**Driverless delivery van: product brief**

**Who needs it**
- Parcel carriers and shop chains that run fleets between depots, shops and pick-up points in town. Drivers are scarce and cost more than the vehicle.
- We need an electric van with no cab. Couriers and shop staff load and unload it at either kerb.

**Load**
- 1,000 kg and at least 3.5 m³.
- A 1,200 x 1,000 mm pallet, 1.0 m high with its load, goes in from the side.
- Either side opens over at least 1.7 m without a hand on it, under a 3 m ceiling.
- Floor no higher than 850 mm.

**Size and mass**
- At most 3.9 m long, 1.85 m wide over everything and 2.4 m high.
- At most 1,150 kg empty.

**Driving**
- 40 km/h.
- Laden, it starts on a 20% slope, and stands there without current.
- Laden, it brakes at 5 m/s² or better.
- Turns between kerbs 11 m apart.
- Standing laden, it clears the ground by 100 mm.
- 150 km and an 8 hour shift on one charge.

**Safety**
- It notices people and obstacles on all sides.
- Anyone beside it can stop it.
- It still steers and brakes if its main supply fails.
- A dead van can be unloaded and towed away.

**Fits and surroundings**
- GB/T 20234.2 charging plug; number plates 480 x 152 mm at both ends.
- Outdoors in rain and sun, -20 to 55 °C.

**Business**
- 1,000 vans a year.
- Middle price: buyers compare it with an ordinary small van and its driver.
- The maker cuts, bends, welds, machines, paints and assembles. Castings, forgings, pressings, plastics, rubber, glass, electronics and vehicle units come from the usual suppliers.

# The design

## What 1,900 kg asks for

I budget 900 kg empty, so the laden van is 1,900 kg. On 582 mm tyres:

- **20% slope:** 1,900 x 9.81 x 0.196 = 3,655 N, or 1,064 N m at the wheels. Rolling drag adds about 65.
- **Loose load:** a 0.65 g stop less 0.15 of floor friction leaves 0.5 g, so 1,000 kg pushes forward with 4.9 kN.
- **Energy:** steering and brakes apart, the 12 V units draw 42 A x 13.8 V = 580 W, or 4.6 kWh in a shift.

## Choices that set the shape

| Question | Chosen | Alternative | Why it loses |
|---|---|---|---|
| Side opening | One leaf that lifts | Sliding door | For a 1.7 m opening it needs 3.4 m of straight side; 0.5 m of the 3.9 m is left for nose and bumpers |
| Drive | One motor, two gear stages, rigid axle | One gear stage | 15.2:1 from 15 teeth needs a 228-tooth wheel; at module 3 that is 684 mm, larger than the tyre |
| | | Two hub motors | Each must give 565 N m without gears, and each needs an inverter |
| Body | Steel frame, bolted aluminium box | Steel box in the same sections | 2.9 times the box's weight |
| Skin | Vacuum-formed ABS | Moulded or pressed panels | Tools for panels up to 2.8 m long don't pay at 1,000 a year |

## A frame round the battery

Two 100 x 50 x 3 mm rails stand 600 mm apart. If 1,500 kg lay evenly between the axles, each rail would carry 14.7 kN x 2.1 m / 8 / 2 = 1.93 kN m, or 89 MPa. At 3 g that is 266 MPa, under S355's 355.

Four 7.68 kWh modules (30.7 kWh) lie between the axles in a steel case with an aluminium lid. The case slides out to the left once that skirt is off. Ten M12 bolts hold the box to the frame.

## Steering and stopping without a driver

Double wishbones carry the front wheels. At 1,270 N m of braking the tyre pulls with 4.4 kN, which puts 4.4 x 405/220 = 8 kN on the lower ball. The arm's two bushes sit about 165 mm apart, so each takes 8 x 320/165 = 15.5 kN, or 8.8 MPa on 55 x 32 mm.

Turning the wheels at a standstill with the brakes held takes about 257 N m each (an estimate). At full lock the levers are 61 and 121 mm, so the rack needs 4.2 + 2.1 = 6.3 kN. That is above its 6 kN rating but inside its 8 kN peak.

Four 240 mm discs give 2 x (1,270 + 495) = 3,530 N m, or 12.1 kN at the road: 0.65 g. A separate self-locking actuator pulls the rear calipers by cable and holds 2 x 690 = 1,380 N m without current.

## The driven axle

The motor's 90 N m peak x 15.2 x 0.95 gives 1,299 N m. At 40 km/h it turns at 5,540 rpm, of 6,000 allowed. Half that torque twists a half shaft's 24 mm neck to 239 MPa, so the shafts are heat-treated 42CrMo4.

Two trailing links and an upper wishbone with a single ball locate the axle, and a stabiliser limits its roll. The links' eyes are ball joints, so that it can roll 8.5° each way without binding.

## Doors that lift themselves

A leaf weighs about 25 kg. Held level it asks for 25 x 9.81 x 0.65 = 160 N m. The spindle strut gives 1,500 N x 161 mm = 242 N m, and a gas strut takes a further 130 N m of the weight. Goosenecks carry the leaf round the roof's edge. Closing, it reverses when a pinch strip is touched.

## A skin that grows in the sun

Formed panels have 4 mm walls, 3° of draft on most sides and R10 or more on most edges. A skirt's furthest sliding hanger is 1,120 mm from the fixed one; 60 K of sun moves it 5.6 mm, and its slot allows 6. An ABS that grows 0.1 mm/m K would move 6.7, so a grade that grows less must be fixed, or the slots lengthened.

## Materials and processes

| Pieces | Material | Process | What it asks of the shape |
|---|---|---|---|
| Rails, cross members, beams | S355 | Sawn box section | Mostly square cuts |
| Suspension and bay plates, gussets, brackets | S355 | Laser, some bent | Flat blanks, few bends |
| Box skeleton, door frames | 6063-T6 | Sawn box section | Few sections, drilled before welding |
| Door skins, linings, carriers | 5052 | Laser and bend | Open hems |
| Large skins | ABS | Vacuum forming; the flat rear panel is cut from sheet | Draft, round edges, drilling in a jig |
| Pods, bezels, wheel covers | ASA | Injection moulding | 2.5 mm walls, small tools |
| Knuckles | Cast steel | Investment casting | Few machined faces |
| Gear case | A356 | Gravity die casting | 2° of draft, thick walls that feed the flange |
| Gears, countershaft | 16MnCr5 | Turned, hobbed, case-hardened | Ground seats |
| Brake discs | Cast iron | Sand casting, turned | Plain ring and hat |
| Floor | Plywood | Routed | Two boards |

Motor, differential, bearings, hubs, wheels, calipers, dampers, rack, brake units, struts, latches, lamps, sensors and computer module are bought.

## Leads, pipes and sensors

Eleven cameras, three lidars and eight ultrasonic sensors watch the surroundings. Each camera and lidar has an air tube beside its lead to keep it clean. Leads to the rear panel and the rear door posts run inside the cant rails.

The converter and a 12 V battery both feed steering and brakes, each of which has its own fuse. Front hoses hang with 60 mm of slack, of which lock and droop use about 40.

## Building it and reaching it again

Frame first, then front suspension, rear axle, power units and battery. The box is bolted on, then deck and floor go in. The nose follows while its inside can be reached; doors, remaining skin and wheels come last. The floor lifts off the power units, and a port in it reaches the battery's service plug.

## Check against the brief

- **Payload 1,000 kg:** met by calculation with the load spread over the floor; fatigue, and a load all at the rear end, to be tested. For a pallet over the rear axle, the load on its tyres must be worked out first.
- **Volume:** met, about 4.3 m³.
- **Pallet and opening:** met. It is 1,941 mm wide and 1,165 high, with 1,228 across the van.
- **Opens unaided under 3 m:** met; the leaf rises to 2.63 m. On its way it needs 1.24 m beside the van.
- **Floor:** met, 750 mm at half payload and about 775 empty.
- **Size:** met, 3,484 x 1,641 x 2,115 mm over lamps and lidars.
- **Mass:** 900 kg is an estimate. Reinforcements may take it just past 1 t, still inside the limit; to be weighed.
- **40 km/h:** met; 5,540 rpm of 6,000, and 7.5 kW x 0.95 / 11.1 m/s gives 641 N against 223 of rolling drag and, even at a drag coefficient of 1, 257 of air.
- **20% slope:** met, 1,299 N m against 1,129 to start and 1,380 against 1,064 to stand. If the empty van comes to 1,020 kg, starting takes about 1,200.
- **Braking:** met by calculation, 6.4 m/s², with a tyre grip of 0.67 in front.
- **Turning:** met. 2,100/sin 26° is 4.79 m; with wheel offset and half a tyre, 9.9 m between kerbs.
- **Ground clearance:** not shown. It is about 125 mm standing laden, but with the tyres drawn round; 25 mm of squash would use up the margin. Their loaded radius must be put into the sum, and the spring seats raised to suit. At full bump it falls to about 90, less the squash.
- **Range and shift:** to be tested. 26 kWh over 150 km allows 174 Wh/km.
- **Notices people all round:** to be tested. Cameras alone would miss people behind the van when a lens is dirty, so the rear bumper has four ultrasonic sensors too.
- **Anyone can stop it:** met. Each of the four sides has a stop button, and the front a contact strip too. With buttons on the nose and right side only, someone at the left kerb or behind the van would have to walk round it first.
- **Main supply fails:** the 12 V battery carries on alone; to be tested. The converter alone gives 109 A, but rack, brakes and the rest can draw 65 + 60 + 42 = 167, and rack and brakes alone 125, so it must be larger.
- **Dead van:** unloading met, but hard work; towing to be tested. Keys open both doors, as a van that dies at a left kerb would otherwise be unloaded from the traffic side. Lifting a door against the strut's clutch takes about 250 N. A knob frees the parking brake and a receiver takes the tow.
- **Plug and plates:** met; a GB/T 20234.2 inlet, and a 490 x 162 mm recess in each bumper.
- **Weather:** charging in frost met by calculation, otherwise to be tested. A frozen battery mustn't be charged, so each module has a 250 W heating film that runs from the charging plug. From -20 to 5 °C the modules take 196 kg x 1 kJ/kg K x 25 K = 4.9 MJ. With about 200 W lost through the case (an estimate), 1,000 W need 1.7 h. A full charge at 2.9 kW takes 10.5 h. In frost the films must go on making up the 200 W, or the modules would cool by 3.7 K an hour. That leaves 2.7 kW, or 11.4 h, so a frozen van needs 13.1 h.
- **1,000 a year:** the processes suit it, but the hours for four vans a working day are still to be reckoned.
- **Price:** not costed.

One more risk: the parking actuator may lose its feed or a speed signal on the move. The brake actuator's signal alone wouldn't do, because a dead brake actuator takes it along. The parking actuator would wait 4 s for a stop that doesn't come, and from 40 km/h the van would roll 44 m before anything brakes it. So a Hall sensor in the motor, fed by the parking actuator itself, gives a second signal. The actuator pulls at once if the van isn't slowing, and eases off when the rear wheels lock.

With both signals lost it still waits 4 s, then pulls at 36%. The empty van's rear tyres then need a grip of 0.4, which ice won't give: they would lock, and the van could swing round. That stays open. The actuator needs an acceleration sensor of its own to ease off by, which isn't in the model yet. Both cases must be tested on ice.

No van should go on the road before these tests are passed.

design.py (build123d, millimetres) builds the pieces and their assembly, and ends with product, the parts list, where each made piece names the folder of its shop programs. Its other words: bodies: what moves as one, the first standing still; joins: how the copies of a body hold; joints: a tree, each at 0 in the pose drawn; stops: copies that meet at the end of a range; loops: pins that close a linkage; couples: gears, screws, belts and cables; rolls: how it runs on the floor; springs: their two ends; cables: drawn only; order: each copy with the way it comes from, and how far; show: about six seconds of the product at work; along: threaded on before the wire is fixed; carries: the load of its use; yearly: how many are made in a year; spec: the ratings, loads, sizes and flows of such a product; drives: what moves each axis; tools: tool points with their payload; fills: oil, gas, sand, potting or vacuum in a vessel, not drawn. Part 1 of 8:

FILE: design.py
"""Driverless electric delivery van: 1 t payload, front steering, driven rear axle, two lifting wing doors.

x runs to the rear, z up, and the left side is -y. x = 0 lies midway between the axles.
Sizes named _Y are distances from the middle plane.
"""

import functools
import math

from build123d import *


# ---- Holes for screws
SCREW_HOLE, M8_HOLE, M10_HOLE, M12_HOLE = 5.5, 9, 11, 13.5
M4_HOLE, M6_HOLE, RIVET_NUT_D, RIVET_NUT_L = 4.5, 6.6, 7, 10
PILOT_HOLE, SMALL_PILOT = 3.8, 2.8  # for the tapping screws 4.8 and 3.5

# ---- Wheels and axles
WHEELBASE = 2100
FRONT_X, REAR_X = -WHEELBASE / 2, WHEELBASE / 2
TYRE_R, TYRE_W = 291, 175
HUB_Z = TYRE_R
WHEEL_Y = 588  # middle of the tyre
WHEEL_OFFSET = 45  # rim 14 x 5.5J ET45
WHEEL_FACE_Y = WHEEL_Y + WHEEL_OFFSET
WHEEL_DISC_T = 5
STUD_CIRCLE, STUDS, STUD_HOLE = 114.3, 5, 13  # the standard 5 x 114.3 pattern
NUT_CONE_D, NUT_CONE_H = 15, 4  # the wheel nuts' standard 60 degree seats
PILOT_D = 67
COVER_D, COVER_LOBE, COVER_NOTCH_R, COVER_EYE = 384, 140, 70, 104
COVER_BACK_Y, COVER_H, COVER_SEAT_Y = 669, 10, 660
COVER_SCREW_CIRCLE, COVER_SCREW_TURN = 168, 8
CAP_D = 72
RIM_WINDOW, RIM_WINDOW_CIRCLE = (72, 26), 272  # four, between the cover's lobes

# ---- Skin
HALF_W = 700
GAP = 4  # between panels
SKIN = 4  # wall of the formed panels
DRAFT = 3
EDGE_R, LAND = 10, 2  # least radius of a formed edge; width to which a sloping rim is trimmed
PAST = 25  # the forming tools run on past each trimmed edge
SIDE_Y = 697  # cheeks and skirts
DOOR_X0, DOOR_X1, DOOR_Z0, DOOR_Z1 = -545, 1580, 715, 1930
BACK_X, BACK_Z = 1760, 720
ROOF_Z0, ROOF_Z1 = 1935, 2115
BELT_Z = ROOF_Z0 - GAP
ROOF_LEAN, ROOF_BROW, ROOF_EDGE_R, ROOF_BACK_R = 4, 48, 50, 22
NOSE_X, NOSE_Z, NOSE_LEAN = -1370, 725, 24.5  # foot and lean of the seam between nose and cheek
NOSE_DEPTH, NOSE_R, NOSE_CHIN = 165, 160, 8
SHOULDER_Y, SHOULDER_FROM, SHOULDER_TO, SHOULDER_DEPTH = 703, 45, 400, 155  # lamp shoulders, measured up the seam
CHEEK_DEPTH = 11
SKIRT_DEPTH, SKIRT_TOP, SKIRT_LOW, SKIRT_BEVEL = 34, 709, 212, 50
SKIRT_FRONT_TOP, SKIRT_RAMP_X = 672, (-680, -600)
ARCH_R = 350
PILLAR_Y, FIN_Y = 545, (672, 574)
FIN_H, FIN_BASE, FIN_FOOT, FIN_HEAD = 58, 32, (740, 875), (1868, 1926)
REAR_BUMPER_X, REAR_BUMPER_FACE, REAR_BUMPER_Y = 1590, 1805, 520
REAR_BUMPER_TOP, REAR_BUMPER_LOW = (715, 694), (322, 364)  # at the seam, at the face
REAR_BUMPER_BEVEL = (46, 30)  # carries the quarters' bevel on round each corner
FRONT_BUMPER_X, FRONT_BUMPER_FACE, FRONT_BUMPER_R = -1428, -1610, 170
PLATE_W, PLATE_H, PLATE_Z, PLATE_LEAN, PLATE_DEPTH = 480, 152, 474, 8, 24
LAMP_Y, LAMP_Z, LAMP_D = 398, 538, 134
BEZEL_W, BEZEL_H, BEZEL_RISE, BEZEL_RIM = 190, 204, 24, 18
LAMP_SCREW_PITCH = 80
HEADLAMP_UP, INDICATOR_AT = 300, (450, 510)
BRAKE_LAMP_Z, BRAKE_LAMP_W, BRAKE_LAMP_H, BRAKE_LAMP_SCREWS = 1870, 260, 14, 236
BUMPER_PLUG_X, BUMPER_PLUG_HOLE, DRAIN_AT, DRAIN_D = 1788, 8, (98, 382), 12
STRIP_X, STRIP_Z = (-1295, -615), 838
FLAP_X, FLAP_Z, FLAP_W, FLAP_H, FLAP_DEPTH = 1484, 535, 140, 216, 28
FLAP_PIN_X, FLAP_PIN_Y, FLAP_OPEN = FLAP_X - FLAP_W / 2 + 16, SIDE_Y - 8, 120
LINER_Y, LINER_HALF, LINER_R, LINER_LOW, LINER_T = (450, 660), 372, 290, 240, 3
LINER_SCREW_PITCH = 80
LINER_RIB = 35

# ---- Sensor pods: length, width, height, taper, corner radius, edge radius, lean of the end face, screw spacing
POD_WALL = 2.5
INSIDE_R, OUTSIDE_R, ROOT_R = POD_WALL / 2, 1.5 * POD_WALL, 0.6  # where two moulded walls meet, and at the root of a boss
EDGE_GATE = (10, 1.2)  # wide and deep; it enters the side of a pod's or bezel's wall, off the rim that seats
TOP_POD = (96, 78, 88, 5, 32, 16, 0, 85)
SIDE_POD = (86, 70, 52, 5, 14, 8, 0, 75)
WING = (96, 62, 72, 3, 16, 4, 0, 86)
REAR_POD = (86, 90, 38, 6, 14, 6, 0, 75)
REAR_HOOD = (66, 70, 3, 7, 8)  # round its camera: length, width, wall, mean height, lean of the rim
REAR_FITTING = (62, 78, 32, 6, 14, 5, 22, 51)
BROW = (300, 90, 48, 6, 24, 8, NOSE_LEAN, 289)
HEADLAMP_POD = (170, 165, 50, 5, 30, 8, NOSE_LEAN + 0.6, 159)  # dips the beam by 1%
NOSE_POD, NOSE_POD_AT, NOSE_POD_YAW = (70, 60, 42, 5, 14, 5, 38, 59), (480, 580), 30  # looks level and to its side, for cross traffic
TOP_POD_AT, SIDE_POD_AT = (-628, 1990), (-1135, 1070)
WING_UP, WING_OUT, CORNER_LAMP_UP, CORNER_LAMP_OUT = 112, 80, 262, 118  # along and off the seam
REAR_POD_Z, REAR_FITTING_Z = 1528, 905
BROW_UP, LIDAR_UP = 1040, 1160
CAMERA_D, CAMERA_L, CAMERA_SEAT, BROW_CAMERA_PITCH = 20, 20, 20.25, 80
CAMERA_PIN, CAMERA_PIN_HOLE = 13, 2.2  # a pin beside the seat keeps each camera from rolling
WING_LIDAR_D, WING_LIDAR_SCREWS = 46, 30
SONAR_D, SONAR_HOLE, SONAR_L, SONAR_Y = 18, 18.25, 20, (355, 490)
REAR_SONAR_Y, REAR_SONAR_Z = (350, 460), 405  # below the tail lamps
STOP_BUTTON_AT, NOSE_BUTTON_AT = (-700, 1350), (-300, 680)  # on each cheek, as high on the back, and on the left of the nose
KEY_LOCK_X, KEY_LOCK_Z, KEY_LOCK_L = (-640, 1660), 930, 28  # on each side
RELEASE_AT, RELEASE_L = (-60, 620), 40  # the parking brake's towing release, on the right skirt

# ---- Frame
FRAME_TOP, RAIL_Y, RAIL_X0 = 690, 300, -1400
RAIL_H, RAIL_W, TUBE_WALL = 100, 50, 3
FRAME_LOW, RAIL_Z = FRAME_TOP - RAIL_H, FRAME_TOP - RAIL_H / 2
RAIL_IN, RAIL_OUT = RAIL_Y - RAIL_W / 2, RAIL_Y + RAIL_W / 2
BAY_X, BAY_PLATE_T, BAY_Y, BAY_LOW = (-641, 543), 5, 440, 150  # battery bay, between its two plates
LONGERON, LONGERON_Y, SLIDE, SLIDE_T = 40, 400, 50, 5
OUTRIGGER_X, OUTRIGGER_Y, TOW_X = 1075, 440, 1555
DOUBLER_L, DOUBLER_H, DOUBLER_T = 100, 92, 8  # under each spring's clevis, from corner to corner of the tube
BEAM_Y, FRONT_BEAM, FRONT_BEAM_Z = 440, 50, 625
TOW_Z, TOW_BOX, TOW_WALL, TOW_END, HITCH_HOLE, TOW_COLLAR = 285, 60, 4, 1735, 17, (72, 6)
TOW_BRACE_RISE = 55  # from the tow post up to the rear beam, inside the bumper
BRACE_Y, GUSSET_Y, GUSSET_T, GUSSET_END = 180, 316, 6, 900
EDGE_BREAK, JIG_HOLE = 0.3, 8  # cut edges that a hand meets are broken; the large plates are screwed down for it, and pinned in the welding jig, by these holes
SUSPENSION_JIG, BAY_JIG, GUSSET_JIG = [(140, 240), (250, 540)], [(280, 255), (200, 572)], [(570, 240), (570, 565), (850, 565)]
TRAY_Z, TRAY_L, TRAY_T, TRAY_LAP, MID_TRAY_X, REAR_TRAY_X = 560, 380, 3, 20, 113, 1320
MOUNT_X, MOUNT_LEG, MOUNT_T, MOUNT_L, FOOT_T, MOUNT_AHEAD = (-1320, -551, -110, 700, 1566), 80, 6, 110, 8, 42  # under the first bearer and each one with lashing rings
HANGER_W, HANGER_LEG, HANGER_T, HANGER_REACH, HANGER_PITCH = 60, 100, 3, 44, 24
SKIRT_HANGER_X, SLIDING_HANGER_X, QUARTER_HANGER_X, BUMPER_HANGER_Y = -520, (0, 600), 1360, 300
# A skirt is fixed by one hanger on the sill and one on the stay beside it. 60 K of sun lengthens it by 5.6 mm at the furthest of the other four, which slide.
SKIRT_PLAY, SKIRT_GAPS = 6, (6, 8)  # each way along the van; to the front bumper and to the rear quarter
HANGER_BUSH, HANGER_BUSH_FLANGE = (5, 8), (16, 1.5)  # bore and outside; across and thick
CHEEK_HANGER_Z, STRUT_HANGER_Z = (1050, 1720), 950
STAY, STAY_WALL, STAY_Y, STAY_Z, FRONT_STAY_X = (20, 40), 2, (331, 683), (630, 312), -1386  # hold each skirt ahead of the front wheel and low beside the battery
LOW_BEAM_Y, LOW_BEAM_GAP, BEAM_POST_Y = 430, 4, 420  # behind the contact strip

# ---- Suspension and steering
FRONT_STROKE, REAR_STROKE = (-39, 39), (-60, 55)  # of the dampers, rebound and bump: 60 each way at a front wheel, and up to 90 at a rear one as the axle rolls
LOWER_PIVOT, LOWER_ARM, LOWER_T = (205, 200), 320, 6  # (y, z), length, sheet
UPPER_PIVOT, UPPER_ARM, UPPER_T = (275, 390), 225, 4
BALL_DROP = 15  # of a ball below its arm's pivot, toward the web
# A laden stop at 0.65 g puts 8 kN on a lower ball. That is 8.8 MPa in each bush, 5.6 MPa on the rim that takes the thrust, 330 MPa in the sleeve with its clamp load,
# and 11 kN across each of the sleeve's ends, which the bolt's 110 kN hold with 16.5 kN of friction.
EYE_D, BUSH_D, SLEEVE_D, SLEEVE_BORE, ARM_BUSH_L, ARM_TUBE = 50, 42, 32, 17, 55, 220
BUSH_RIM, BUSH_RIM_D, COLLAR_D, COLLAR_T, ARM_LOBE = 5, 60, 62, 5, 34  # a bush's rim lies between a collar on the tube and a lobe of the plate
ARM_BOLT_D, ARM_BOLT_L, ARM_BOLT_THREAD = 16, 280, 57
ARM_SLEEVE = ARM_TUBE + 2 * BUSH_RIM + 1
LINK_SLEEVE, LINK_SLEEVE_D, LINK_SLEEVE_BORE, EYE_TILT = 49, 20, 12.2, 14  # in the eyes of links and dampers; how far a ball sleeve tilts
FORK_PLAY, SLEEVE_LEAD_IN = 0.8, 0.8  # a sleeve slips into its fork, which the bolt then draws shut
ARM_FORK, LINK_FORK = ARM_SLEEVE + FORK_PLAY, LINK_SLEEVE + FORK_PLAY
ARM_GUSSET_Y, ARM_GUSSET_L, ARM_GUSSET_T = 66, 80, 5
PIVOT_HOLE, SUSPENSION_PLATE_T = 12.5, 8
BALL_D, SOCKET_D, SEAT_D, STUD_NECK, LUG_T = 28, 38, 48, 25, 20
BALL_STUD_D, STUD_TAPER = 17, 1 / 10  # the usual 1:10 taper of ball studs, by its large end
STUD_WAIST = 13  # from the ball's centre; the neck widens from there to the taper
CLEVIS_T, CLEVIS_H, CLEVIS_END, CLEVIS_W = 4, 46, 18, 56
DAMPER_FOOT_Y = 415
DAMPER_TUBE, DAMPER_ROD, SPRING_OD, SPRING_FITTED, SPRING_TOP = 46, 16, 85, 242, 60
FRONT_SPRING, REAR_SPRING = (14, 10, 283), (12.5, 10.5, 303)  # wire, active coils, free length: 109 and 62 N/mm; drawn at the height for half the payload
AID_D, AID_L = 50, 95  # cellular bump springs on the dampers' rods: 1.5 kN at 30% and 4 kN at 57% of their length
RACK_X, RACK_Z, RACK_BALL_Y, RACK_TRAVEL = FRONT_X + 160, 290, 238, 54
STEER_ARM_X, STEER_ARM_Y = 118, 492  # 34 degrees at the inner wheel, 26 at the outer
UNIT_BOLTS = (140, 70)  # of the rack and the brake actuator
LINK_Y, LINK_Z, LINK_X = 390, 200, BAY_X[1] + BAY_PLATE_T + CLEVIS_H
LINK_T, LINK_W, LINK_END_R = 12, 40, 34
REAR_ARM_Z, REAR_DAMPER_Z, TOWER_AHEAD = 435, 226, 60  # the rear arm's ball stands ahead of the axle, so that a socket reaches its nut from below
# The stabiliser gives 12 kN m a radian. At the full roll of 8.5 degrees each drop link carries 3 kN, and the bar has 330 MPa of twist and 650 of bending.
BAR_D, BAR_Y, BAR_Z, BAR_LEG, BAR_RISE, BAR_R, BAR_FLAT, BAR_TIP = 25, 275, 245, 345, 26, 60, 50, 22
BAR_BUSH, BAR_BUSH_L, BAR_BUSH_Y, STRAP_T, STRAP_PITCH, BAR_PAD = 42, 40, 190, 4, 84, (110, 36, 15)
DROP_LINK, DROP_BALL_D, DROP_NECK, DROP_THREAD, BAR_LUG_T, BAR_LUG_W = 105, 20, 17, 26, 10, 48

# ---- Hubs and brakes
KNUCKLE_Y, KNUCKLE_T, AXLE_PLATE_T = 578, 20, 14
HUB_SPIGOT, HUB_SPIGOT_L, HUB_BOLTS, HUB_FLANGE_D = 74, 11, 82, 140
DISC_D, DISC_T, DISC_Y, HAT_T, HAT_BORE = 240, 12, 592, 6, 146
HUB_FACE_Y = WHEEL_FACE_Y - HAT_T
CALIPER_X, CALIPER_BOLTS, FRONT_PISTON, REAR_PISTON = -85, 104, 48, 30
CALIPER_GAP, PAD_GAP = 2, 0.3  # to the disc, from a caliper's fixed ears and body, and from its pads
CALIPER_EAR_L = DISC_Y - KNUCKLE_Y - CALIPER_GAP
BRAKE_STROKE, PARK_STROKE = 35, 30

# ---- Rear axle
CASE_Y, AXLE_TUBE_D, AXLE_TUBE_WALL, AXLE_FLANGE_T = 150, 80, 6, 12
AXLE_SPIGOT, AXLE_SPIGOT_L, SPIGOT_PLAY, TUBE_SEAT, SHAFT_GUIDE = 90, 3, 0.1, 2.5, 31  # the tube stands in a recess of each plate; the flange's bore leads the half shaft into its seal
# A laden start puts 1280 N m through the left flange. Its four M12 bolts hold 1390 by friction, and a dowel, which also clocks each housing, 1200 more.
FLANGE_DOWEL, FLANGE_DOWEL_R, FLANGE_DOWEL_DEPTH = (12, 24), 58, 14
STAGE_1, STAGE_2 = (2, 19, 61), (3, 15, 71)
STAGE_2_SHIFT = 0.4  # profile shift, plus on the pinion and minus on the wheel, which keeps the pinion free of undercut
RATIO_1, RATIO_2 = STAGE_1[2] / STAGE_1[1], STAGE_2[2] / STAGE_2[1]
COUNTER_X = STAGE_2[0] * (STAGE_2[1] + STAGE_2[2]) / 2
MOTOR_X = COUNTER_X + STAGE_1[0] * (STAGE_1[1] + STAGE_1[2]) / 2
BACKLASH = 0.15
SPLINE, SPLINE_SHIFT, SPLINE_D, SPLINE_RELIEF = (1, 26), 0.8, 27.8, 14  # involute spline JIS D 2001, 28 x 26 x 1, fitted on its flanks
CASE_R, CASE_WALL, CASE_DEPTH, CASE_FLOOR, CASE_FLANGE, CASE_FLANGE_T, CASE_DRAFT = (114, 74), 10, 48, 14, 28, 12, 2  # the wall feeds the flange as it freezes
CASE_BOSS, MOTOR_FACE, MOTOR_SPIGOT, MOTOR_SHAFT = 80, 64, 80, 19
DIFF_D, DIFF_HALF, DIFF_BOLT_CIRCLE, DIFF_BOLTS, DIFF_FLANGE = 110, 44, 130, 6, (-27, -17)
FINAL_FACE, COUNTER_PINION_FACE, COUNTER_GEAR_FACE, MOTOR_PINION_FACE = (-29, 1), (-31, 3), (3, 25), (2, 26)
COUNTER_HALF, COUNTER_SEAT = 33, 30
ROLLER_BEARING, TAPER_BEARING, SEAL = (25, 52, 15), (45, 85, 20.75), (30, 47, 7)  # NJ 205, 30209, lip seal: bore, outside, width
SEAT_LEAD_IN, CUP_BOSS = 1, 43
GEAR_OIL = 1.0  # litres, filled through the breather's hole; the wheels of both stages dip into it
MOTOR_TORQUE, MOTOR_PEAK, TOP_SPEED = 36, 90, 40  # N m, N m, km/h

# ---- Traction battery
PACK_X, PACK_Y, PACK_H, PACK_T, LID_T = (-630, 532), 345, 260, 2, 2
RIM_BAR, GASKET_W, GASKET_T, TURRET_HOLE = (25, 6), 10, 5, 100
LID_BOLT_IN, LID_BOLT_ROWS = 8, (9, 6)  # from the lid's edge; along a side and along an end. They stand outside the gasket
PACK_RIM = PACK_H - 0.7 * GASKET_T  # the lid comes down on its spacers with the gasket squeezed by 30%
PACK_Z = BAY_LOW + LONGERON + SLIDE_T
MODULE, MODULE_X, DISCONNECT_X, MODULE_FOOT_Y = (180, 590, 222), (-505, -295, -85, 125), 380, 312
PACK_BAR, PACK_LUG, PACK_LUG_T = (40, 10), 40, 4

# ---- Cargo box and doors
PROFILE, DECK_Z, FLOOR_T = 40, FRAME_TOP + 40, 20
FLOOR_Z = DECK_Z + FLOOR_T
SILL_IN, SILL_W, SILL_H = 614, 70, 60
SILL_Y, SILL_OUT, INNER_Y = SILL_IN + SILL_W / 2, SILL_IN + SILL_W, SILL_IN + PROFILE / 2
POST_X = (DOOR_X0 + 4, DOOR_X1 - 4)
SILL_X = (POST_X[0] - SILL_H / 2, POST_X[1] + 10)
BEARER_X, NOSE_SILL_X = (-1320, FRONT_X, -960, -551, -110, 337, 700, REAR_X, 1566), -1340
TAPE_W, TAPE_T = 25, 3  # the bonded skins grow on this foam tape when the sun warms them
BULKHEAD_X, BULKHEAD_TOP, BULKHEAD_T, HATCH, HATCH_Z = -1038, 1880, 2, (1000, 400), 1030
WALL_POST, WALL_POST_Y, WALL_RAIL_Z = 30, (130, 545), 1290  # behind the bulkhead: 4.9 kN of sliding load gives 50 MPa in the posts and 75 in the rail
FLOOR_X, FLOOR_Y, FLOOR_SEAL_T = (BULKHEAD_X + BULKHEAD_T, BACK_X - SKIN - TAPE_T - PROFILE - GAP), SILL_IN - GAP, 6
FLOOR_SCREW_Y, FLOOR_SCREW_SINK, FLOOR_SCREW_SEAT = 585, 5, 12
LASHING_X, LASHING_Y, LASHING_D, LASHING_FLOOR, LASHING_BAR = (-551, -110, 700, 1566), 500, 100, 3, (88, 26, 5)
LASHING_PITCH, LASHING_PLATE = 66, (100, 36, 15)  # the saddle stands over the bearer, between two bolts through it: 2 kN on each at the rated 4 kN
PORT_AT, PORT_D, PORT_RIM = (440, -200), 140, (164, 3)  # over the battery's service plug
REAR_LINING_T, HAND_HOLE_D, HAND_HOLE_Z = 1.2, 100, (REAR_FITTING_Z, STOP_BUTTON_AT[1], REAR_POD_Z, 1820)
WAY_D, RAIL_WAY_D, RAIL_WAY_Y = 12, 18, 560  # holes that lead cables through posts and rails
AERIAL_X, AERIAL_D, AERIAL_H = (-265, 1385), 70, 20  # on the roof lining, midway between two bows, with only the plastic cap above
NOSE_BEAM_UP, CARRIER_T, WING_CARRIER_T, NOSE_CARRIER_Y, NOSE_CARRIER_UP = 1100, 3, 4, 170, (990, 1200)
CANT_Z = ROOF_Z1 - SKIN - TAPE_T - 2 * PROFILE
BOW_X, BOW_Y = (-541, 10, 560, 1110, 1660), 634
BACK_RAIL_Z, STUB_Z = (744, 1250, 1910), (770, 1910)
BROW_STUB_Z, STRUT_SETBACK, NOSE_BOW_UP = 1885, 20, (480, 900)
DOOR_SKIN, DOOR_TUBE, DOOR_INSET, DOOR_RAIL_Z, DOOR_STILES = 2, 30, 92, (772, 1891), 4
HEM_W, HEM_R, HEM_RELIEF, PINCH_H, RAIL_CLEAR = 16, 4, 1, 5, 6  # the open hem of a door's sides and foot, the pinch strip on it, and the lower rail's gap to each post
HINGE_Y, HINGE_Z, DOOR_OPEN = 675, 1978, 120
GOOSENECK_T, HINGE_CHEEK_T, HINGE_PLAY, HINGE_BUSH_D, HINGE_HOLE = 15, 6, 3, 12, 10.3
HINGE_WASHER_T = 2.5  # chosen to even the door's gaps; the front hinge locates the door, and the rear one floats
BOX_WALL, DOOR_WALL, LINING_T, SIDE_LINING_X = 2.5, 2, 0.8, BULKHEAD_X + 6
STRUT_DOOR, STRUT_BODY, SPINDLE_BODY = (682, 1805), (SILL_Y, 1187), (580, 1200)  # (y, z) of the struts' pins
STRUT_LONGEST, STRUT_GUIDE = 906, 37
GAS_STRUT, SPINDLE, SPINDLE_MOTOR = (22, 10, 400), (30, 16, 300), (38, 200)  # tube, rod, stroke; the housing of motor, gear, clutch and thrust bearing
STRUT_BRACKET_L = 54
BOSS_D, BOSS_HOLE, BOSS_L, BOSS_TAIL, BOSS_THREAD, SHOULDER_L, LATCH_Z = 20, 20.25, 15, SILL_H + 3, 15, 12, 850
SEAL_W, SEAL_H = 13, 14.5  # 19 high when free; drawn solid, as the shut door squeezes it, by a quarter

# ---- Equipment deck in the nose
DECK_X, DECK_Y, DECK_T, DECK_SCREW_Y, UNIT_X = (NOSE_SILL_X, BULKHEAD_X - 2), 610, 3, FLOOR_SCREW_Y, -1205
AUX_BATTERY, AUX_BATTERY_Y = (180, 130, 170), -480
FUSE_BOX_Y, CONTROLLER_Y, COMPUTER_Y, TELEMATICS_Y, COMPRESSOR_Y, RESERVOIR_Y = -325, (-195, -60), 130, 305, 410, 520
BACK_ROW_X, MAIN_FUSE_Y, STOP_RELAY_Y, SWITCH_Y = -1077, -450, -322, 310
BOARD, BOARD_HOLES, BOARD_T, STANDOFF_H = (150, 100), (138, 88), 1.6, 8
CONTROLLER_COVER = (194, 124, 56, 3, 12, 5, 0, 184)
CONTROLLER_PLUG, CONTROLLER_PLUG_H, SOCKET_FRONT, SOCKET_BACK = (-52, 0), 9, 15, 20
CAMERA_PORT_X, CAMERA_PORT_PITCH, SUPPLY_PLUG, ETHERNET_PLUG = -68, 7, (62.5, -26), (68, 15)  # on the carrier board; the two plugs by their first pins
COMPUTER_L, COMPUTER_W, COMPUTER_H, COMPUTER_FOOT = 190, 140, 34, 20
COMPUTE_MODULE, COMPUTE_MODULE_X = (70, 45, 16), 25
CASE_GASKET, CASE_GASKET_FITTED, SOCKET_AT = (5, 3), 2, (48, 18)  # sponge under each case, which stands on its own feet; the computer's sockets (y, z)
DECK_HOLE_X, DECK_HOLE_Y, DECK_HOLE_D = -1088, range(-250, 57, 34), 25
AIR_TUBE, MANIFOLD, OUTLET_PITCH = 4, (126, 28, 22), (18, 14)  # on the reservoir: an outlet for each of the fourteen sensors


UP, DOWN = (Align.CENTER, Align.CENTER, Align.MIN), (Align.CENTER, Align.CENTER, Align.MAX)
CUT, KEEP = Mode.SUBTRACT, Mode.INTERSECT
X, Y, Z = Vector(1, 0, 0), Vector(0, 1, 0), Vector(0, 0, 1)
FAR = 5000
PLACES = {}  # each piece's copies; of a pair, the left one comes first


def sin(angle):
    return math.sin(math.radians(angle))


def cos(angle):
    return math.cos(math.radians(angle))


def tan(angle):
    return math.tan(math.radians(angle))


def at(point, z=Z, x=None):
    """A place with its origin at point and its own z and x along the given ways."""
    z = Vector(z).normalized()
    x = Vector(x) if x is not None else X if abs(z.X) < 0.9 else Z
    return Plane(origin=Vector(point), x_dir=x - z * x.dot(z), z_dir=z).location


def across(v):
    return Vector(v.X, -v.Y, v.Z)


def twin(place):
    """The same place on the other side, for a piece that is symmetric in its own y, or mirrored in it."""
    plane = Plane(place)
    return at(across(plane.origin), across(plane.z_dir), across(plane.x_dir))


def both(*places):
    return [*places, *map(twin, places)]


def within(places, inner):
    return [place * one for place in places for one in inner]


def ring(count, circle, turn=0, z=0):
    return [Pos(circle / 2 * cos(turn + 360 * k / count), circle / 2 * sin(turn + 360 * k / count), z) for k in range(count)]


def row(pitch, z=0):
    return [Pos(-pitch / 2, 0, z), Pos(pitch / 2, 0, z)]


def grid(a, b, z=0):
    return [Pos(i * a / 2, j * b / 2, z) for i in (-1, 1) for j in (-1, 1)]


FLIP = Rot(180, 0, 0)


def placed(name, piece):
    return [place * piece for place in PLACES[name]]


def block(x, y, z, mode=Mode.ADD):
    """Feature: a box between two values of each coordinate."""
    with Locations((sum(x) / 2, sum(y) / 2, sum(z) / 2)):
        Box(abs(x[1] - x[0]), abs(y[1] - y[0]), abs(z[1] - z[0]), mode=mode)


def barrel(a, b, d, mode=Mode.ADD):
    """Feature: a cylinder from a to b."""
    way = Vector(b) - Vector(a)
    with Locations(at(a, way)):
        Cylinder(d / 2, way.length, align=UP, mode=mode)


def holes(places, d, depth, start=0):
    """Feature: a hole down the z of each place, from start above it."""
    with Locations(*[place * Pos(0, 0, start) for place in places]):
        Cylinder(d / 2, depth + start, align=DOWN, mode=CUT)


def blind_holes(places, d, depth):
    """Feature: drilled holes that end in the drill's point."""
    holes(places, d, depth)
    with Locations(*[place * Pos(0, 0, -depth) * FLIP for place in places]):
        Cone(d / 2, 0, 0.3 * d, align=UP, mode=CUT)


def seen_from(place, places):
    return [place.inverse() * other for other in places]


def outline(points, radii=(), plane=Plane.XY):
    """A polygon on plane; radii: one for each corner, 0 where it stays sharp."""
    with BuildSketch(plane) as sketch:
        Polygon(*points, align=None)
        for point, radius in zip(points, radii):
            if radius:
                fillet(sketch.vertices().sort_by_distance(Vector(*point))[0], radius)
    return sketch.sketch


def lathe(points, radii=(), mode=Mode.ADD):
    """Feature: the section (r, z) turned about z."""
    revolve(outline(points, radii, Plane.XZ), Axis.Z, mode=mode)


def strip(points, t, r, plane=Plane.XZ):
    """The section of a sheet whose middle runs through points, bent at inside radius r."""
    points = [Vector(*p) for p in points]
    ways = [(b - a).normalized() for a, b in zip(points, points[1:])]
    lefts = [Vector(-w.Y, w.X) for w in ways]
    mitres = [lefts[0], *((a + b) / (1 + a.dot(b)) for a, b in zip(lefts, lefts[1:])), lefts[-1]]
    turns = [0, *(math.copysign(1, a.cross(b).Z) for a, b in zip(ways, ways[1:])), 0]
    corners = [[(tuple(p + m * (side * t / 2))[:2], abs(turn) * (r if turn == side else r + t)) for p, m, turn in zip(points, mitres, turns)] for side in (1, -1)]
    return outline(*zip(*(corners[1] + corners[0][::-1])), plane)


def drafted(w, h, r, z0, z1, taper):
    with BuildPart() as part:
        with BuildSketch(Plane.XY.offset(z0)):
            RectangleRounded(w, h, r)
        extrude(amount=z1 - z0, taper=taper)
    return part.part


def mirrored(piece):
    with BuildPart() as other:
        add(piece)
        mirror(about=Plane.XZ, mode=Mode.REPLACE)
    return other.part


def edges_between(part, first, second):
    """The edges where a face that passes the test first meets one that passes second."""
    near = [edge for face in part.faces() if first(face) for edge in face.edges()]
    return [edge for face in part.faces() if second(face) and not first(face) for edge in face.edges() if any(edge.is_same(e) for e in near)]


def facing(way, least=0.99):
    return lambda face: face.geom_type == GeomType.PLANE and face.normal_at().dot(Vector(way).normalized()) > least


def face_toward(part, way):
    return part.faces().filter_by(facing(way, 0.8)).sort_by(SortBy.AREA)[-1]


def inward(body, wall):
    """The body with each face moved in by wall."""
    return body.solid().offset_3d([], -wall, kind=Kind.INTERSECTION) if wall else body


def shell(form, x=(-FAR, FAR), y=(-FAR, FAR), z=(0, FAR)):
    """Feature: a formed skin, trimmed to a box. form(0) is its outside and form(SKIN) the room within."""
    add(form(0))
    add(form(SKIN), mode=CUT)
    block(x, y, z, KEEP)


# ======== Standard parts, axis along z; a screw bears on z = 0 and its shank points down ========

PITCH = {3: 0.5, 4: 0.7, 5: 0.8, 6: 1, 8: 1.25, 10: 1.5, 12: 1.75, 14: 2, 16: 2}
FLANGE_BOLTS = {6: (10, 6.6, 14.2, 1.1), 8: (13, 8.1, 18, 1.2), 10: (15, 9.2, 22.3, 1.5), 12: (16, 11.5, 26.6, 1.8)}  # DIN 6921: flats, height, flange, rim
FLANGE_NUTS = {8: (13, 8, 17.9, 1.2), 10: (15, 10, 21.8, 1.5), 12: (18, 12, 26, 1.8), 14: (21, 14, 29.9, 2.1), 16: (24, 16, 34.5, 2.4), 20: (30, 16, 40, 3)}  # DIN 6923
INSERT_NUTS = {4: (7, 3.2, 5), 10: (16, 8.4, 11.4)}  # ISO 10511: flats, height, with the collar
PAN_HEADS = {3: (5.6, 2.4), 3.5: (6.6, 2.9), 4: (8, 3.1), 4.8: (9.1, 4), 5: (9.5, 3.7), 6: (10.5, 3.3)}


def hexagon(flats, height, mode=Mode.ADD, plane=Plane.XY):
    with BuildSketch(plane) as shape:
        RegularPolygon(flats / 2, 6, major_radius=False)
    extrude(shape.sketch, height, mode=mode)


def shank(d, length, tip):
    return [(d / 2, 0), (d / 2, tip - length), (d / 2 - 0.6 * tip, -length), (0, -length)]


@functools.cache
def flange_bolt(d, length):
    flats, height, flange, rim = FLANGE_BOLTS[d]
    with BuildPart() as bolt:
        lathe([(0, rim + 1), (flats / 2 - 0.5, rim + 1), (flange / 2, rim), (flange / 2, 0), *shank(d, length, 1)])
        hexagon(flats, height)
    return bolt.part


@functools.cache
def flange_nut(d):
    flats, height, flange, rim = FLANGE_NUTS[d]
    with BuildPart() as nut:
        lathe([(0, rim + 1), (flats / 2 - 0.5, rim + 1), (flange / 2, rim), (flange / 2, 0), (0, 0)])
        hexagon(flats, height)
        Cylinder(d / 2, height, align=UP, mode=CUT)
    return nut.part


def insert_nut(d):
    flats, height, collar = INSERT_NUTS[d]
    with BuildPart() as nut:
        lathe([(0, 0), (0.47 * flats, 0), (0.47 * flats, height), (0.4 * flats, collar), (0, collar)])
        hexagon(flats, height)
        Cylinder(d / 2, collar, align=UP, mode=CUT)
    return nut.part


WELD_NUTS = {6: (11, 5), 10: (17, 8)}  # DIN 929: flats, height
RIVET_NUT_PLAIN = 4  # depth at which the thread begins


def weld_nut(d):
    with BuildPart() as nut:
        hexagon(*WELD_NUTS[d])
        Cylinder(d / 2, WELD_NUTS[d][1], align=UP, mode=CUT)
    return nut.part


def wheel_nut():
    with BuildPart() as nut:  # M12 x 1.5
        lathe([(0, -NUT_CONE_H), (NUT_CONE_D / 2, -NUT_CONE_H), (NUT_CONE_D / 2 + (NUT_CONE_H + 2) * tan(30), 2), (0, 2)])
        hexagon(19, 10, plane=Plane.XY.offset(2))
        Cylinder(6, 30, mode=CUT)
    return nut.part


def rivet_nut():
    """M5, set flush under z = 0; its crimped fold is drawn straight."""
    with BuildPart() as nut:
        lathe([(2.7, 0), (RIVET_NUT_D / 2, 0), (RIVET_NUT_D / 2, -RIVET_NUT_L), (2.5, -RIVET_NUT_L), (2.5, -RIVET_NUT_PLAIN), (2.7, -RIVET_NUT_PLAIN)])
    return nut.part


def thin_nut():
    with BuildPart() as nut:  # ISO 4035 M14 x 1.5
        hexagon(21, 7)
        Cylinder(7, 7, align=UP, mode=CUT)
    return nut.part


def wishbone_bolt():
    with BuildPart() as bolt:  # ISO 4014
        lathe([(0, 0), *shank(ARM_BOLT_D, ARM_BOLT_L, 1.5)])
        hexagon(24, 10)
    return bolt.part


@functools.cache
def cap_screw(d, length):
    with BuildPart() as screw:  # ISO 4762
        head = {8: 13, 10: 16}[d]
        lathe([(0, d), (head / 2 - 0.7, d), (head / 2, d - 0.7), (head / 2, 0), *shank(d, length, 0.6)])
        hexagon(d - 2, -0.55 * d, CUT, Plane.XY.offset(d))
    return screw.part


@functools.cache
def pan_screw(d, length):
    """ISO 7045, ISO 7380 in M6, and the tapping screws 3.5 and 4.8 with their points."""
    head, height = PAN_HEADS[d]
    with BuildPart() as screw:
        lathe([(0, height), (0.3 * head, height), (head / 2, 0.5 * height), (head / 2, 0), *shank(d, length, 0.4 if d in PITCH else 0.7 * d)])
        if d == 6:
            hexagon(4, -2, CUT, Plane.XY.offset(height))
        else:
            with Locations(Pos(0, 0, height), Pos(0, 0, height) * Rot(0, 0, 90)):
                Box(0.5 * head, 0.12 * head, height, mode=CUT)
    return screw.part


def shoulder_screw():
    with BuildPart() as screw:  # ISO 7379, 10 x 12, M8
        lathe([(0, SHOULDER_L + 7), (8, SHOULDER_L + 7), (8, SHOULDER_L), (4.99, SHOULDER_L), (4.99, 0), *shank(8, 13, 0.8)])
        hexagon(5, -4.2, CUT, Plane.XY.offset(SHOULDER_L + 7))
    return screw.part


def sleeve(bore, outside, length, edge=0.0):
    with BuildPart() as part:
        Cylinder(outside / 2, length, align=UP)
        if edge:
            chamfer(part.edges().filter_by(GeomType.CIRCLE), edge)
        if bore:
            Cylinder(bore / 2, length, align=UP, mode=CUT)
    return part.part


def parallel_key(w, h, length):
    with BuildPart() as key:  # DIN 6885 A
        with BuildSketch():
            SlotOverall(length, w)
        extrude(amount=h)
    return key.part


def tube(w, h, length, wall=TUBE_WALL):
    """Feature: a box section along z, w along x."""
    with BuildSketch() as section:
        RectangleRounded(w, h, wall + 1)
        RectangleRounded(w - 2 * wall, h - 2 * wall, 1, mode=CUT)
    extrude(section.sketch, length)


def plain_tube(w, h, length, wall=TUBE_WALL):
    with BuildPart() as part:
        tube(w, h, length, wall)
    return part.part


def angle(leg, t, length):
    """Feature: an angle section along z, its heel on the axis and its legs along x and y."""
    extrude(outline([(0, 0), (leg, 0), (leg, t), (t, t), (t, leg), (0, leg)]), length)


def plate(points, radii, t):
    """Feature: a flat plate in the xz plane."""
    extrude(outline(points, radii, Plane.XZ), t / 2, both=True)


def cross_holes(points, d):
    """Feature: holes along y through (x, z)."""
    for x, z in points:
        barrel((x, -FAR, z), (x, FAR, z), d, CUT)


def symmetric(half):
    return half + [(-x, z) for x, z in half[::-1]]


def pilots(place, screws, above, d=PILOT_HOLE, wall=TUBE_WALL):
    """Feature: holes through one wall of the piece at place, for screws that hold something above thick."""
    holes(seen_from(place, screws), d, above + wall + 0.5, 0)


def gear_teeth(module, teeth, backlash=BACKLASH, shift=0.0, radii=None):
    """An involute wheel's outline with a tooth on +x; radii: of tip and root, for a spline."""
    pitch, angle = module * teeth / 2, 20
    base, (tip, root) = pitch * cos(angle), radii or (pitch + (1 + shift) * module, pitch - (1.25 - shift) * module)

    def flank(r, side, turn):
        pressure = math.acos(min(base / r, 1))
        half = (math.pi * module / 2 + 2 * shift * module * tan(angle) - backlash) / (2 * pitch) + tan(angle) - math.radians(angle) - math.tan(pressure) + pressure
        return (r * math.cos(turn + side * half), r * math.sin(turn + side * half))

    edges, step, low = [], 2 * math.pi / teeth, max(base, root)
    for k in range(teeth):
        for side in (-1, 1):
            edges.append(Edge.make_three_point_arc(*(flank(r, side, k * step) for r in (low, (low + tip) / 2, tip))))
            if low > root:
                edges.append(Edge.make_line(flank(root, side, k * step), flank(low, side, k * step)))
        edges.append(Edge.make_line(flank(tip, -1, k * step), flank(tip, 1, k * step)))
        edges.append(Edge.make_line(flank(root, 1, k * step), flank(root, -1, (k + 1) * step)))
    face = Face(Wire(edges))
    return face if face.normal_at().Z > 0 else -face


def teeth_between(face, span, mode=Mode.ADD):
    extrude(face.moved(Pos(0, 0, span[0])), span[1] - span[0], mode=mode)


def spline_bore(span):
    module, teeth = SPLINE
    teeth_between(gear_teeth(module, teeth, -0.04, SPLINE_SHIFT, (module * (teeth + 2.3) / 2, module * teeth / 2)), span, CUT)


# ======== Skin: vacuum-formed ABS, each panel drawn along its own z ========

NOSE_UP = Vector(sin(NOSE_LEAN), 0, cos(NOSE_LEAN))
NOSE_OUT = Vector(-cos(NOSE_LEAN), 0, sin(NOSE_LEAN))
NOSE_LENGTH = (BELT_Z - NOSE_Z) / cos(NOSE_LEAN)
ROOF_AT = Pos(0, 0, ROOF_Z0)
NOSE_AT = at((NOSE_X, 0, NOSE_Z), NOSE_OUT, -Y)
CHEEK_AT = at((0, CHEEK_DEPTH - SIDE_Y, 0), -Y, X)
SKIRT_AT = at((0, SKIRT_DEPTH - SIDE_Y, 0), -Y, X)
PILLAR_AT = at((DOOR_X1 + GAP, 0, 0), X, Y)
PILLAR_DEPTH = BACK_X - DOOR_X1 - GAP
REAR_PANEL_AT = at((BACK_X - SKIN, 0, 0), X, Y)
REAR_BUMPER_AT = at((REAR_BUMPER_X, 0, 0), X, Y)
REAR_BUMPER_DEPTH = REAR_BUMPER_FACE - REAR_BUMPER_X
FRONT_BUMPER_AT = at((FRONT_BUMPER_X, 0, 0), -X, -Y)
FRONT_BUMPER_DEPTH = FRONT_BUMPER_X - FRONT_BUMPER_FACE
FRONT_BUMPER_Z = (HUB_Z + SKIRT_FRONT_TOP) / 2


def seam_x(z):
    """The seam between nose and cheek at height z."""
    return NOSE_X + (z - NOSE_Z) * tan(NOSE_LEAN)


def on_nose(y, up):
    return NOSE_AT * Pos(-y, up, NOSE_DEPTH)


def on_shoulder(up, out, x):
    return at((NOSE_AT * Pos(SHOULDER_Y - out * tan(DRAFT), up, out)).position, -Y * cos(DRAFT) + NOSE_OUT * sin(DRAFT), x)


def on_back(y, z, x=BACK_X):
    return at((x, y, z), X, Y)


def on_cheek(x, z):
    return at((x, -SIDE_Y, z), -Y, X)


def behind(places, pitch, wall=SKIN):
    """Two screws for each place, put in from behind the skin."""
    return within(places, [p * FLIP for p in row(pitch, -wall)])


PLATE_SEAT = Pos(0, 0, -PLATE_DEPTH) * Rot(-PLATE_LEAN, 0, 0)
PLACES["Top pod"] = both(at((TOP_POD_AT[0], (TOP_POD_AT[1] - ROOF_Z0) * tan(ROOF_LEAN) - HALF_W, TOP_POD_AT[1]), (0, -cos(ROOF_LEAN), sin(ROOF_LEAN)), X))
PLACES["Side pod"] = both(on_cheek(*SIDE_POD_AT))
PLACES["Lidar wing"] = both(on_shoulder(WING_UP, WING_OUT, X))
PLACES["Corner lamp"] = both(on_shoulder(CORNER_LAMP_UP, CORNER_LAMP_OUT, NOSE_UP))
PLACES["Rear pod"] = [on_back(0, REAR_POD_Z)]
PLACES["Rear camera fitting"] = [on_back(0, REAR_FITTING_Z)]
PLACES["Brow pod"] = [on_nose(0, BROW_UP)]
PLACES["Front lidar"] = [on_nose(0, LIDAR_UP)]
PLACES["High brake lamp"] = [on_back(0, BRAKE_LAMP_Z)]
PLACES["Light strip"] = both(on_cheek(sum(STRIP_X) / 2, STRIP_Z))
TAIL_BEZELS = [on_back(y, LAMP_Z, REAR_BUMPER_FACE) for y in (-LAMP_Y, LAMP_Y)]
PLACES["Lamp bezel"] = TAIL_BEZELS
PLACES["Headlamp pod"] = [on_nose(y, HEADLAMP_UP) for y in (-LAMP_Y, LAMP_Y)]
PLACES["Tail lamp"] = within(TAIL_BEZELS, [Pos(0, 0, POD_WALL)])
PLACES["Front indicator"] = both(at((FRONT_BUMPER_FACE, -INDICATOR_AT[0], INDICATOR_AT[1]), -X, -Y))
PLACES["Number plate"] = [on_back(0, PLATE_Z, REAR_BUMPER_FACE) * PLATE_SEAT, at((FRONT_BUMPER_FACE, 0, FRONT_BUMPER_Z), -X, -Y) * PLATE_SEAT]
PLACES["Nose pod"] = both(at(on_nose(-NOSE_POD_AT[0], NOSE_POD_AT[1]).position, NOSE_OUT, NOSE_OUT.cross(Vector(-cos(NOSE_POD_YAW), -sin(NOSE_POD_YAW), 0))))
PLACES["Stop button"] = [*both(on_cheek(*STOP_BUTTON_AT)), on_nose(*NOSE_BUTTON_AT), on_back(0, STOP_BUTTON_AT[1])]
PLACES["Key lock"] = both(on_cheek(KEY_LOCK_X[0], KEY_LOCK_Z), at((KEY_LOCK_X[1], (KEY_LOCK_X[1] - DOOR_X1 - GAP) * tan(DRAFT) - HALF_W, KEY_LOCK_Z), (sin(DRAFT), -cos(DRAFT), 0)))
PLACES["Towing release"] = [twin(on_cheek(*RELEASE_AT))]
BUMPER_SLOPE = (REAR_BUMPER_TOP[0] - REAR_BUMPER_TOP[1]) / REAR_BUMPER_DEPTH
PLACES["Bumper plug"] = [at((BUMPER_PLUG_X, 0, REAR_BUMPER_TOP[0] - BUMPER_SLOPE * (BUMPER_PLUG_X - REAR_BUMPER_X)), (BUMPER_SLOPE, 0, 1))]
FRONT_SONAR_Z, CONTACT_STRIP_Z = 588, 345
PLACES["Ultrasonic sensor"] = [at((FRONT_BUMPER_FACE, side * y, FRONT_SONAR_Z), -X) for side in (-1, 1) for y in SONAR_Y]
PLACES["Ultrasonic sensor"] += [at((REAR_BUMPER_FACE, side * y, REAR_SONAR_Z), X) for side in (-1, 1) for y in REAR_SONAR_Y]
PLACES["Contact strip"] = [at((FRONT_BUMPER_FACE, 0, CONTACT_STRIP_Z), -X, -Y)]

# The lidars and the driving cameras are screwed through the skin to carriers on the skeleton.
PLACES["Top pod screw"] = behind(PLACES["Top pod"], TOP_POD[-1], SKIN + CARRIER_T)
PLACES["Side pod screw"] = behind(PLACES["Side pod"], SIDE_POD[-1])
PLACES["Wing screw"] = behind(PLACES["Lidar wing"], WING[-1], SKIN + WING_CARRIER_T)
PLACES["Brow screw"] = behind(PLACES["Brow pod"], BROW[-1], SKIN + CARRIER_T)
PLACES["Rear pod screw"] = behind(PLACES["Rear pod"], REAR_POD[-1]) + behind(PLACES["Rear camera fitting"], REAR_FITTING[-1])
PLACES["Tail lamp screw"] = behind(TAIL_BEZELS, LAMP_SCREW_PITCH)
PLACES["Nose pod screw"] = behind(PLACES["Headlamp pod"], HEADLAMP_POD[-1]) + behind(PLACES["Nose pod"], NOSE_POD[-1])
PLACES["Brake lamp screw"] = within(PLACES["High brake lamp"], row(BRAKE_LAMP_SCREWS, BRAKE_LAMP_H - 2))
PLACES["Brake lamp nut"] = behind(PLACES["High brake lamp"], BRAKE_LAMP_SCREWS)
PLACES["Front lidar screw"] = behind(PLACES["Front lidar"], LAMP_SCREW_PITCH, SKIN + CARRIER_T)
LEAD_HOLE, WIDE_LEAD_HOLE, POD_SCREW_HOLE, BUTTON_HOLE, DRIVER_HOLE, LATCH_HOLE, INLET_HOLE = 14, 18, 4.2, 22.5, 20, 10, 66


def skin_holes(place, places, d):
    """Feature: holes through one wall of the panel at place."""
    holes(seen_from(place, places), d, SKIN + 1, 1)


def screw_holes(place, screws, d):
    """Feature: holes through the panel at place and what lies between it and the screws' heads."""
    holes(seen_from(place, screws), d, 2 * SKIN + 1, 1)


ROOF_FRONT_X = seam_x(ROOF_Z0) - NOSE_DEPTH / cos(NOSE_LEAN)

@functools.cache
def roof_cap_form(wall):
    high, front = ROOF_Z1 - ROOF_Z0, ROOF_FRONT_X
    with BuildPart() as cap:
        extrude(outline([(y * (HALF_W - z * tan(ROOF_LEAN)), z) for y, z in ((-1, -PAST), (1, -PAST), (1, high), (-1, high))], plane=Plane.YZ), FAR, both=True)
        side = [(front - PAST * tan(ROOF_BROW), -PAST), (BACK_X + PAST * tan(ROOF_LEAN), -PAST), (BACK_X - high * tan(ROOF_LEAN), high), (front + high * tan(ROOF_BROW), high)]
        extrude(outline(side, plane=Plane.XZ), FAR, both=True, mode=KEEP)
        brow = facing((-cos(ROOF_BROW), 0, sin(ROOF_BROW)))
        fillet(edges_between(cap, brow, lambda f: abs(f.normal_at().Y) > 0.9), NOSE_R - 20)
        fillet(edges_between(cap, facing(Z), lambda f: not facing(X)(f)), ROOF_EDGE_R)
        fillet(edges_between(cap, facing(X), lambda f: not facing(-Z)(f)), ROOF_BACK_R)
    return inward(cap.part, wall)


def make_roof_cap():
    with BuildPart() as cap:
        shell(roof_cap_form, (ROOF_FRONT_X + LAND, FAR))
        skin_holes(ROOF_AT, PLACES["Top pod"], WIDE_LEAD_HOLE)
        screw_holes(ROOF_AT, PLACES["Top pod screw"], POD_SCREW_HOLE)
    return cap.part


@functools.cache
def nose_form(wall):
    with BuildPart() as nose:
        extrude(outline([(y * (HALF_W - z * tan(DRAFT)), z) for y, z in ((-1, -PAST), (1, -PAST), (1, NOSE_DEPTH), (-1, NOSE_DEPTH))], plane=Plane.XZ), FAR, both=True)
        side = [(-PAST * tan(NOSE_CHIN), -PAST), (NOSE_LENGTH + PAST * tan(NOSE_LEAN), -PAST), (NOSE_LENGTH - NOSE_DEPTH * tan(NOSE_LEAN), NOSE_DEPTH), (NOSE_DEPTH * tan(NOSE_CHIN), NOSE_DEPTH)]
        extrude(outline(side, plane=Plane.YZ), FAR, both=True, mode=KEEP)
        fillet(edges_between(nose, facing(Z), lambda f: abs(f.normal_at().X) > 0.9), NOSE_R)
        fillet(edges_between(nose, lambda f: f.normal_at().Y < -0.9, lambda f: not facing(-Z)(f)), 24)
        fillet(edges_between(nose, lambda f: f.normal_at().Y > 0.9, lambda f: not facing(-Z)(f)), 16)
    with BuildPart() as shoulders:  # carry the wings and the corner lamps
        with BuildSketch(Plane.XY.offset(-PAST)):
            with Locations((0, (SHOULDER_FROM + SHOULDER_TO) / 2)):
                RectangleRounded(2 * (SHOULDER_Y + PAST * tan(DRAFT)), SHOULDER_TO - SHOULDER_FROM, 30)
        extrude(amount=PAST + SHOULDER_DEPTH, taper=DRAFT)
        fillet(shoulders.faces().sort_by(Axis.Z)[-1].edges(), 18)
    face, humps = inward(nose.part, wall), inward(shoulders.part, wall)
    whole = face + humps
    creases = [edge for edge in whole.edges() if (edge @ 0.5).Z > 0 and all(part.shell().distance_to(edge @ 0.5) < 0.01 for part in (face, humps))]
    return whole.fillet(EDGE_R + wall, creases)


def make_nose():
    with BuildPart() as nose:
        shell(nose_form)
        skin_holes(NOSE_AT, [place for name in ("Lidar wing", "Corner lamp", "Headlamp pod", "Nose pod") for place in PLACES[name]], LEAD_HOLE)
        skin_holes(NOSE_AT, PLACES["Brow pod"] + PLACES["Front lidar"], WIDE_LEAD_HOLE)
        screw_holes(NOSE_AT, PLACES["Wing screw"] + PLACES["Brow screw"] + PLACES["Nose pod screw"], POD_SCREW_HOLE)
        screw_holes(NOSE_AT, PLACES["Front lidar screw"], SCREW_HOLE)
        skin_holes(NOSE_AT, PLACES["Stop button"][2:3], BUTTON_HOLE)
    return nose.part


@functools.cache
def cheek_form(wall):
    rear, lead = DOOR_X0 - GAP, GAP / cos(NOSE_LEAN)
    with BuildPart() as cheek:
        shape = outline([(seam_x(NOSE_Z) + lead, NOSE_Z), (rear, NOSE_Z), (rear, BELT_Z), (seam_x(BELT_Z) + lead, BELT_Z)], (14, 14, 14, 40))
        extrude(offset(shape.face().moved(Pos(0, 0, -PAST)), PAST * tan(DRAFT), mode=Mode.PRIVATE), PAST + CHEEK_DEPTH, taper=DRAFT)
        fillet(cheek.faces().sort_by(Axis.Z)[-1].edges(), EDGE_R)
    return inward(cheek.part, wall)


STRIP_LEAD = Pos(60 - (STRIP_X[1] - STRIP_X[0]) / 2, 0, 0)


def make_left_cheek():
    with BuildPart() as cheek:
        shell(cheek_form)
        skin_holes(CHEEK_AT, [PLACES["Side pod"][0], PLACES["Light strip"][0] * STRIP_LEAD], LEAD_HOLE)
        skin_holes(CHEEK_AT, PLACES["Side pod screw"][:2], POD_SCREW_HOLE)
        skin_holes(CHEEK_AT, PLACES["Stop button"][:1] + PLACES["Key lock"][:1], BUTTON_HOLE)  # the standard 22 mm push-button hole
    return cheek.part


def make_right_cheek():
    return mirrored(make_left_cheek())


def arch(x, wall):
    """Feature: a wheel arch through a skirt."""
    slope = tan(DRAFT)
    with Locations((x, HUB_Z, -PAST)):
        Cone(ARCH_R + wall - (SKIRT_DEPTH + PAST) * slope, ARCH_R + wall + slope, SKIRT_DEPTH + PAST + 1, rotation=(0, 0, -90), align=UP, mode=CUT)


def bevel(a, b, wall):
    """Feature: the bevel under the line a to b on a skirt's face."""
    way, lean = Vector(*b) - Vector(*a), math.degrees(math.atan2(SKIRT_BEVEL, SKIRT_DEPTH))
    out = Vector(way.Y, -way.X, 0).normalized() * cos(lean) + Z * sin(lean)
    with Locations(at((*a, SKIRT_DEPTH), out, way) * Pos(way.length / 2, 0, -wall)):
        Box(way.length, 800, 400, align=UP, mode=CUT)


def recess(floor, w, h, taper, wall, foot):
    """Feature: a drafted pocket that rises from the place floor, rounded there by foot; wall widens it for the panel's inside."""
    grown = wall / cos(taper) - wall * tan(taper)
    pocket = drafted(w + 2 * grown, h + 2 * grown, foot + 3 + grown, -wall, 60, -taper)
    add(floor * pocket.fillet(foot + wall, pocket.faces().sort_by(Axis.Z)[0].edges()), mode=CUT)


def round_the_recess(panel, radius):
    fillet(face_toward(panel, Z).inner_wires()[0].edges(), radius)


QUARTER_X0, QUARTER_X1 = REAR_X + GAP / 2, REAR_BUMPER_X - GAP
SKIRT_X0, SKIRT_X1 = FRONT_BUMPER_X + SKIRT_GAPS[0], QUARTER_X0 - SKIRT_GAPS[1]
SKIRT_KNEE, QUARTER_RISE = SKIRT_LOW + SKIRT_BEVEL, 0.42


def is_wall(face):
    return abs(face.normal_at().Z) < 0.3


@functools.cache
def skirt_form(wall):
    x0, x1, top, low = SKIRT_X0 - 2 * PAST, SKIRT_X1 + PAST, SKIRT_TOP + PAST, SKIRT_LOW - 2 * PAST
    ramp = SKIRT_RAMP_X[0] + (SKIRT_RAMP_X[1] - SKIRT_RAMP_X[0]) * (top - SKIRT_FRONT_TOP) / (SKIRT_TOP - SKIRT_FRONT_TOP)
    side = [(x0, HUB_Z), (FRONT_X, HUB_Z), (FRONT_X, low), (REAR_X, low), (REAR_X, HUB_Z), (x1, HUB_Z), (x1, top), (ramp, top), (SKIRT_RAMP_X[0], SKIRT_FRONT_TOP), (x0, SKIRT_FRONT_TOP)]
    base = offset(outline(side, (0,) * 8 + (200, 0), Plane.XY.offset(-PAST)).face(), PAST * tan(DRAFT) - wall, kind=Kind.INTERSECTION, mode=Mode.PRIVATE)
    with BuildPart() as skirt:
        extrude(base, PAST + SKIRT_DEPTH - wall, taper=DRAFT)
        bevel((FRONT_X, SKIRT_KNEE), (x1, SKIRT_KNEE), wall)
        arch(FRONT_X, wall)
        arch(REAR_X, wall)
        fillet(edges_between(skirt, facing(Z), lambda f: not is_wall(f)), 30 - wall)
        fillet(skirt.edges().filter_by(lambda e: e.length < 3 * SKIRT_DEPTH).sort_by_distance((FRONT_X - ARCH_R, HUB_Z, 0))[0], EDGE_R + 4 - wall)
        fillet(edges_between(skirt, lambda f: f.normal_at().Z > 0.3, is_wall), EDGE_R - wall)
    return skirt.part
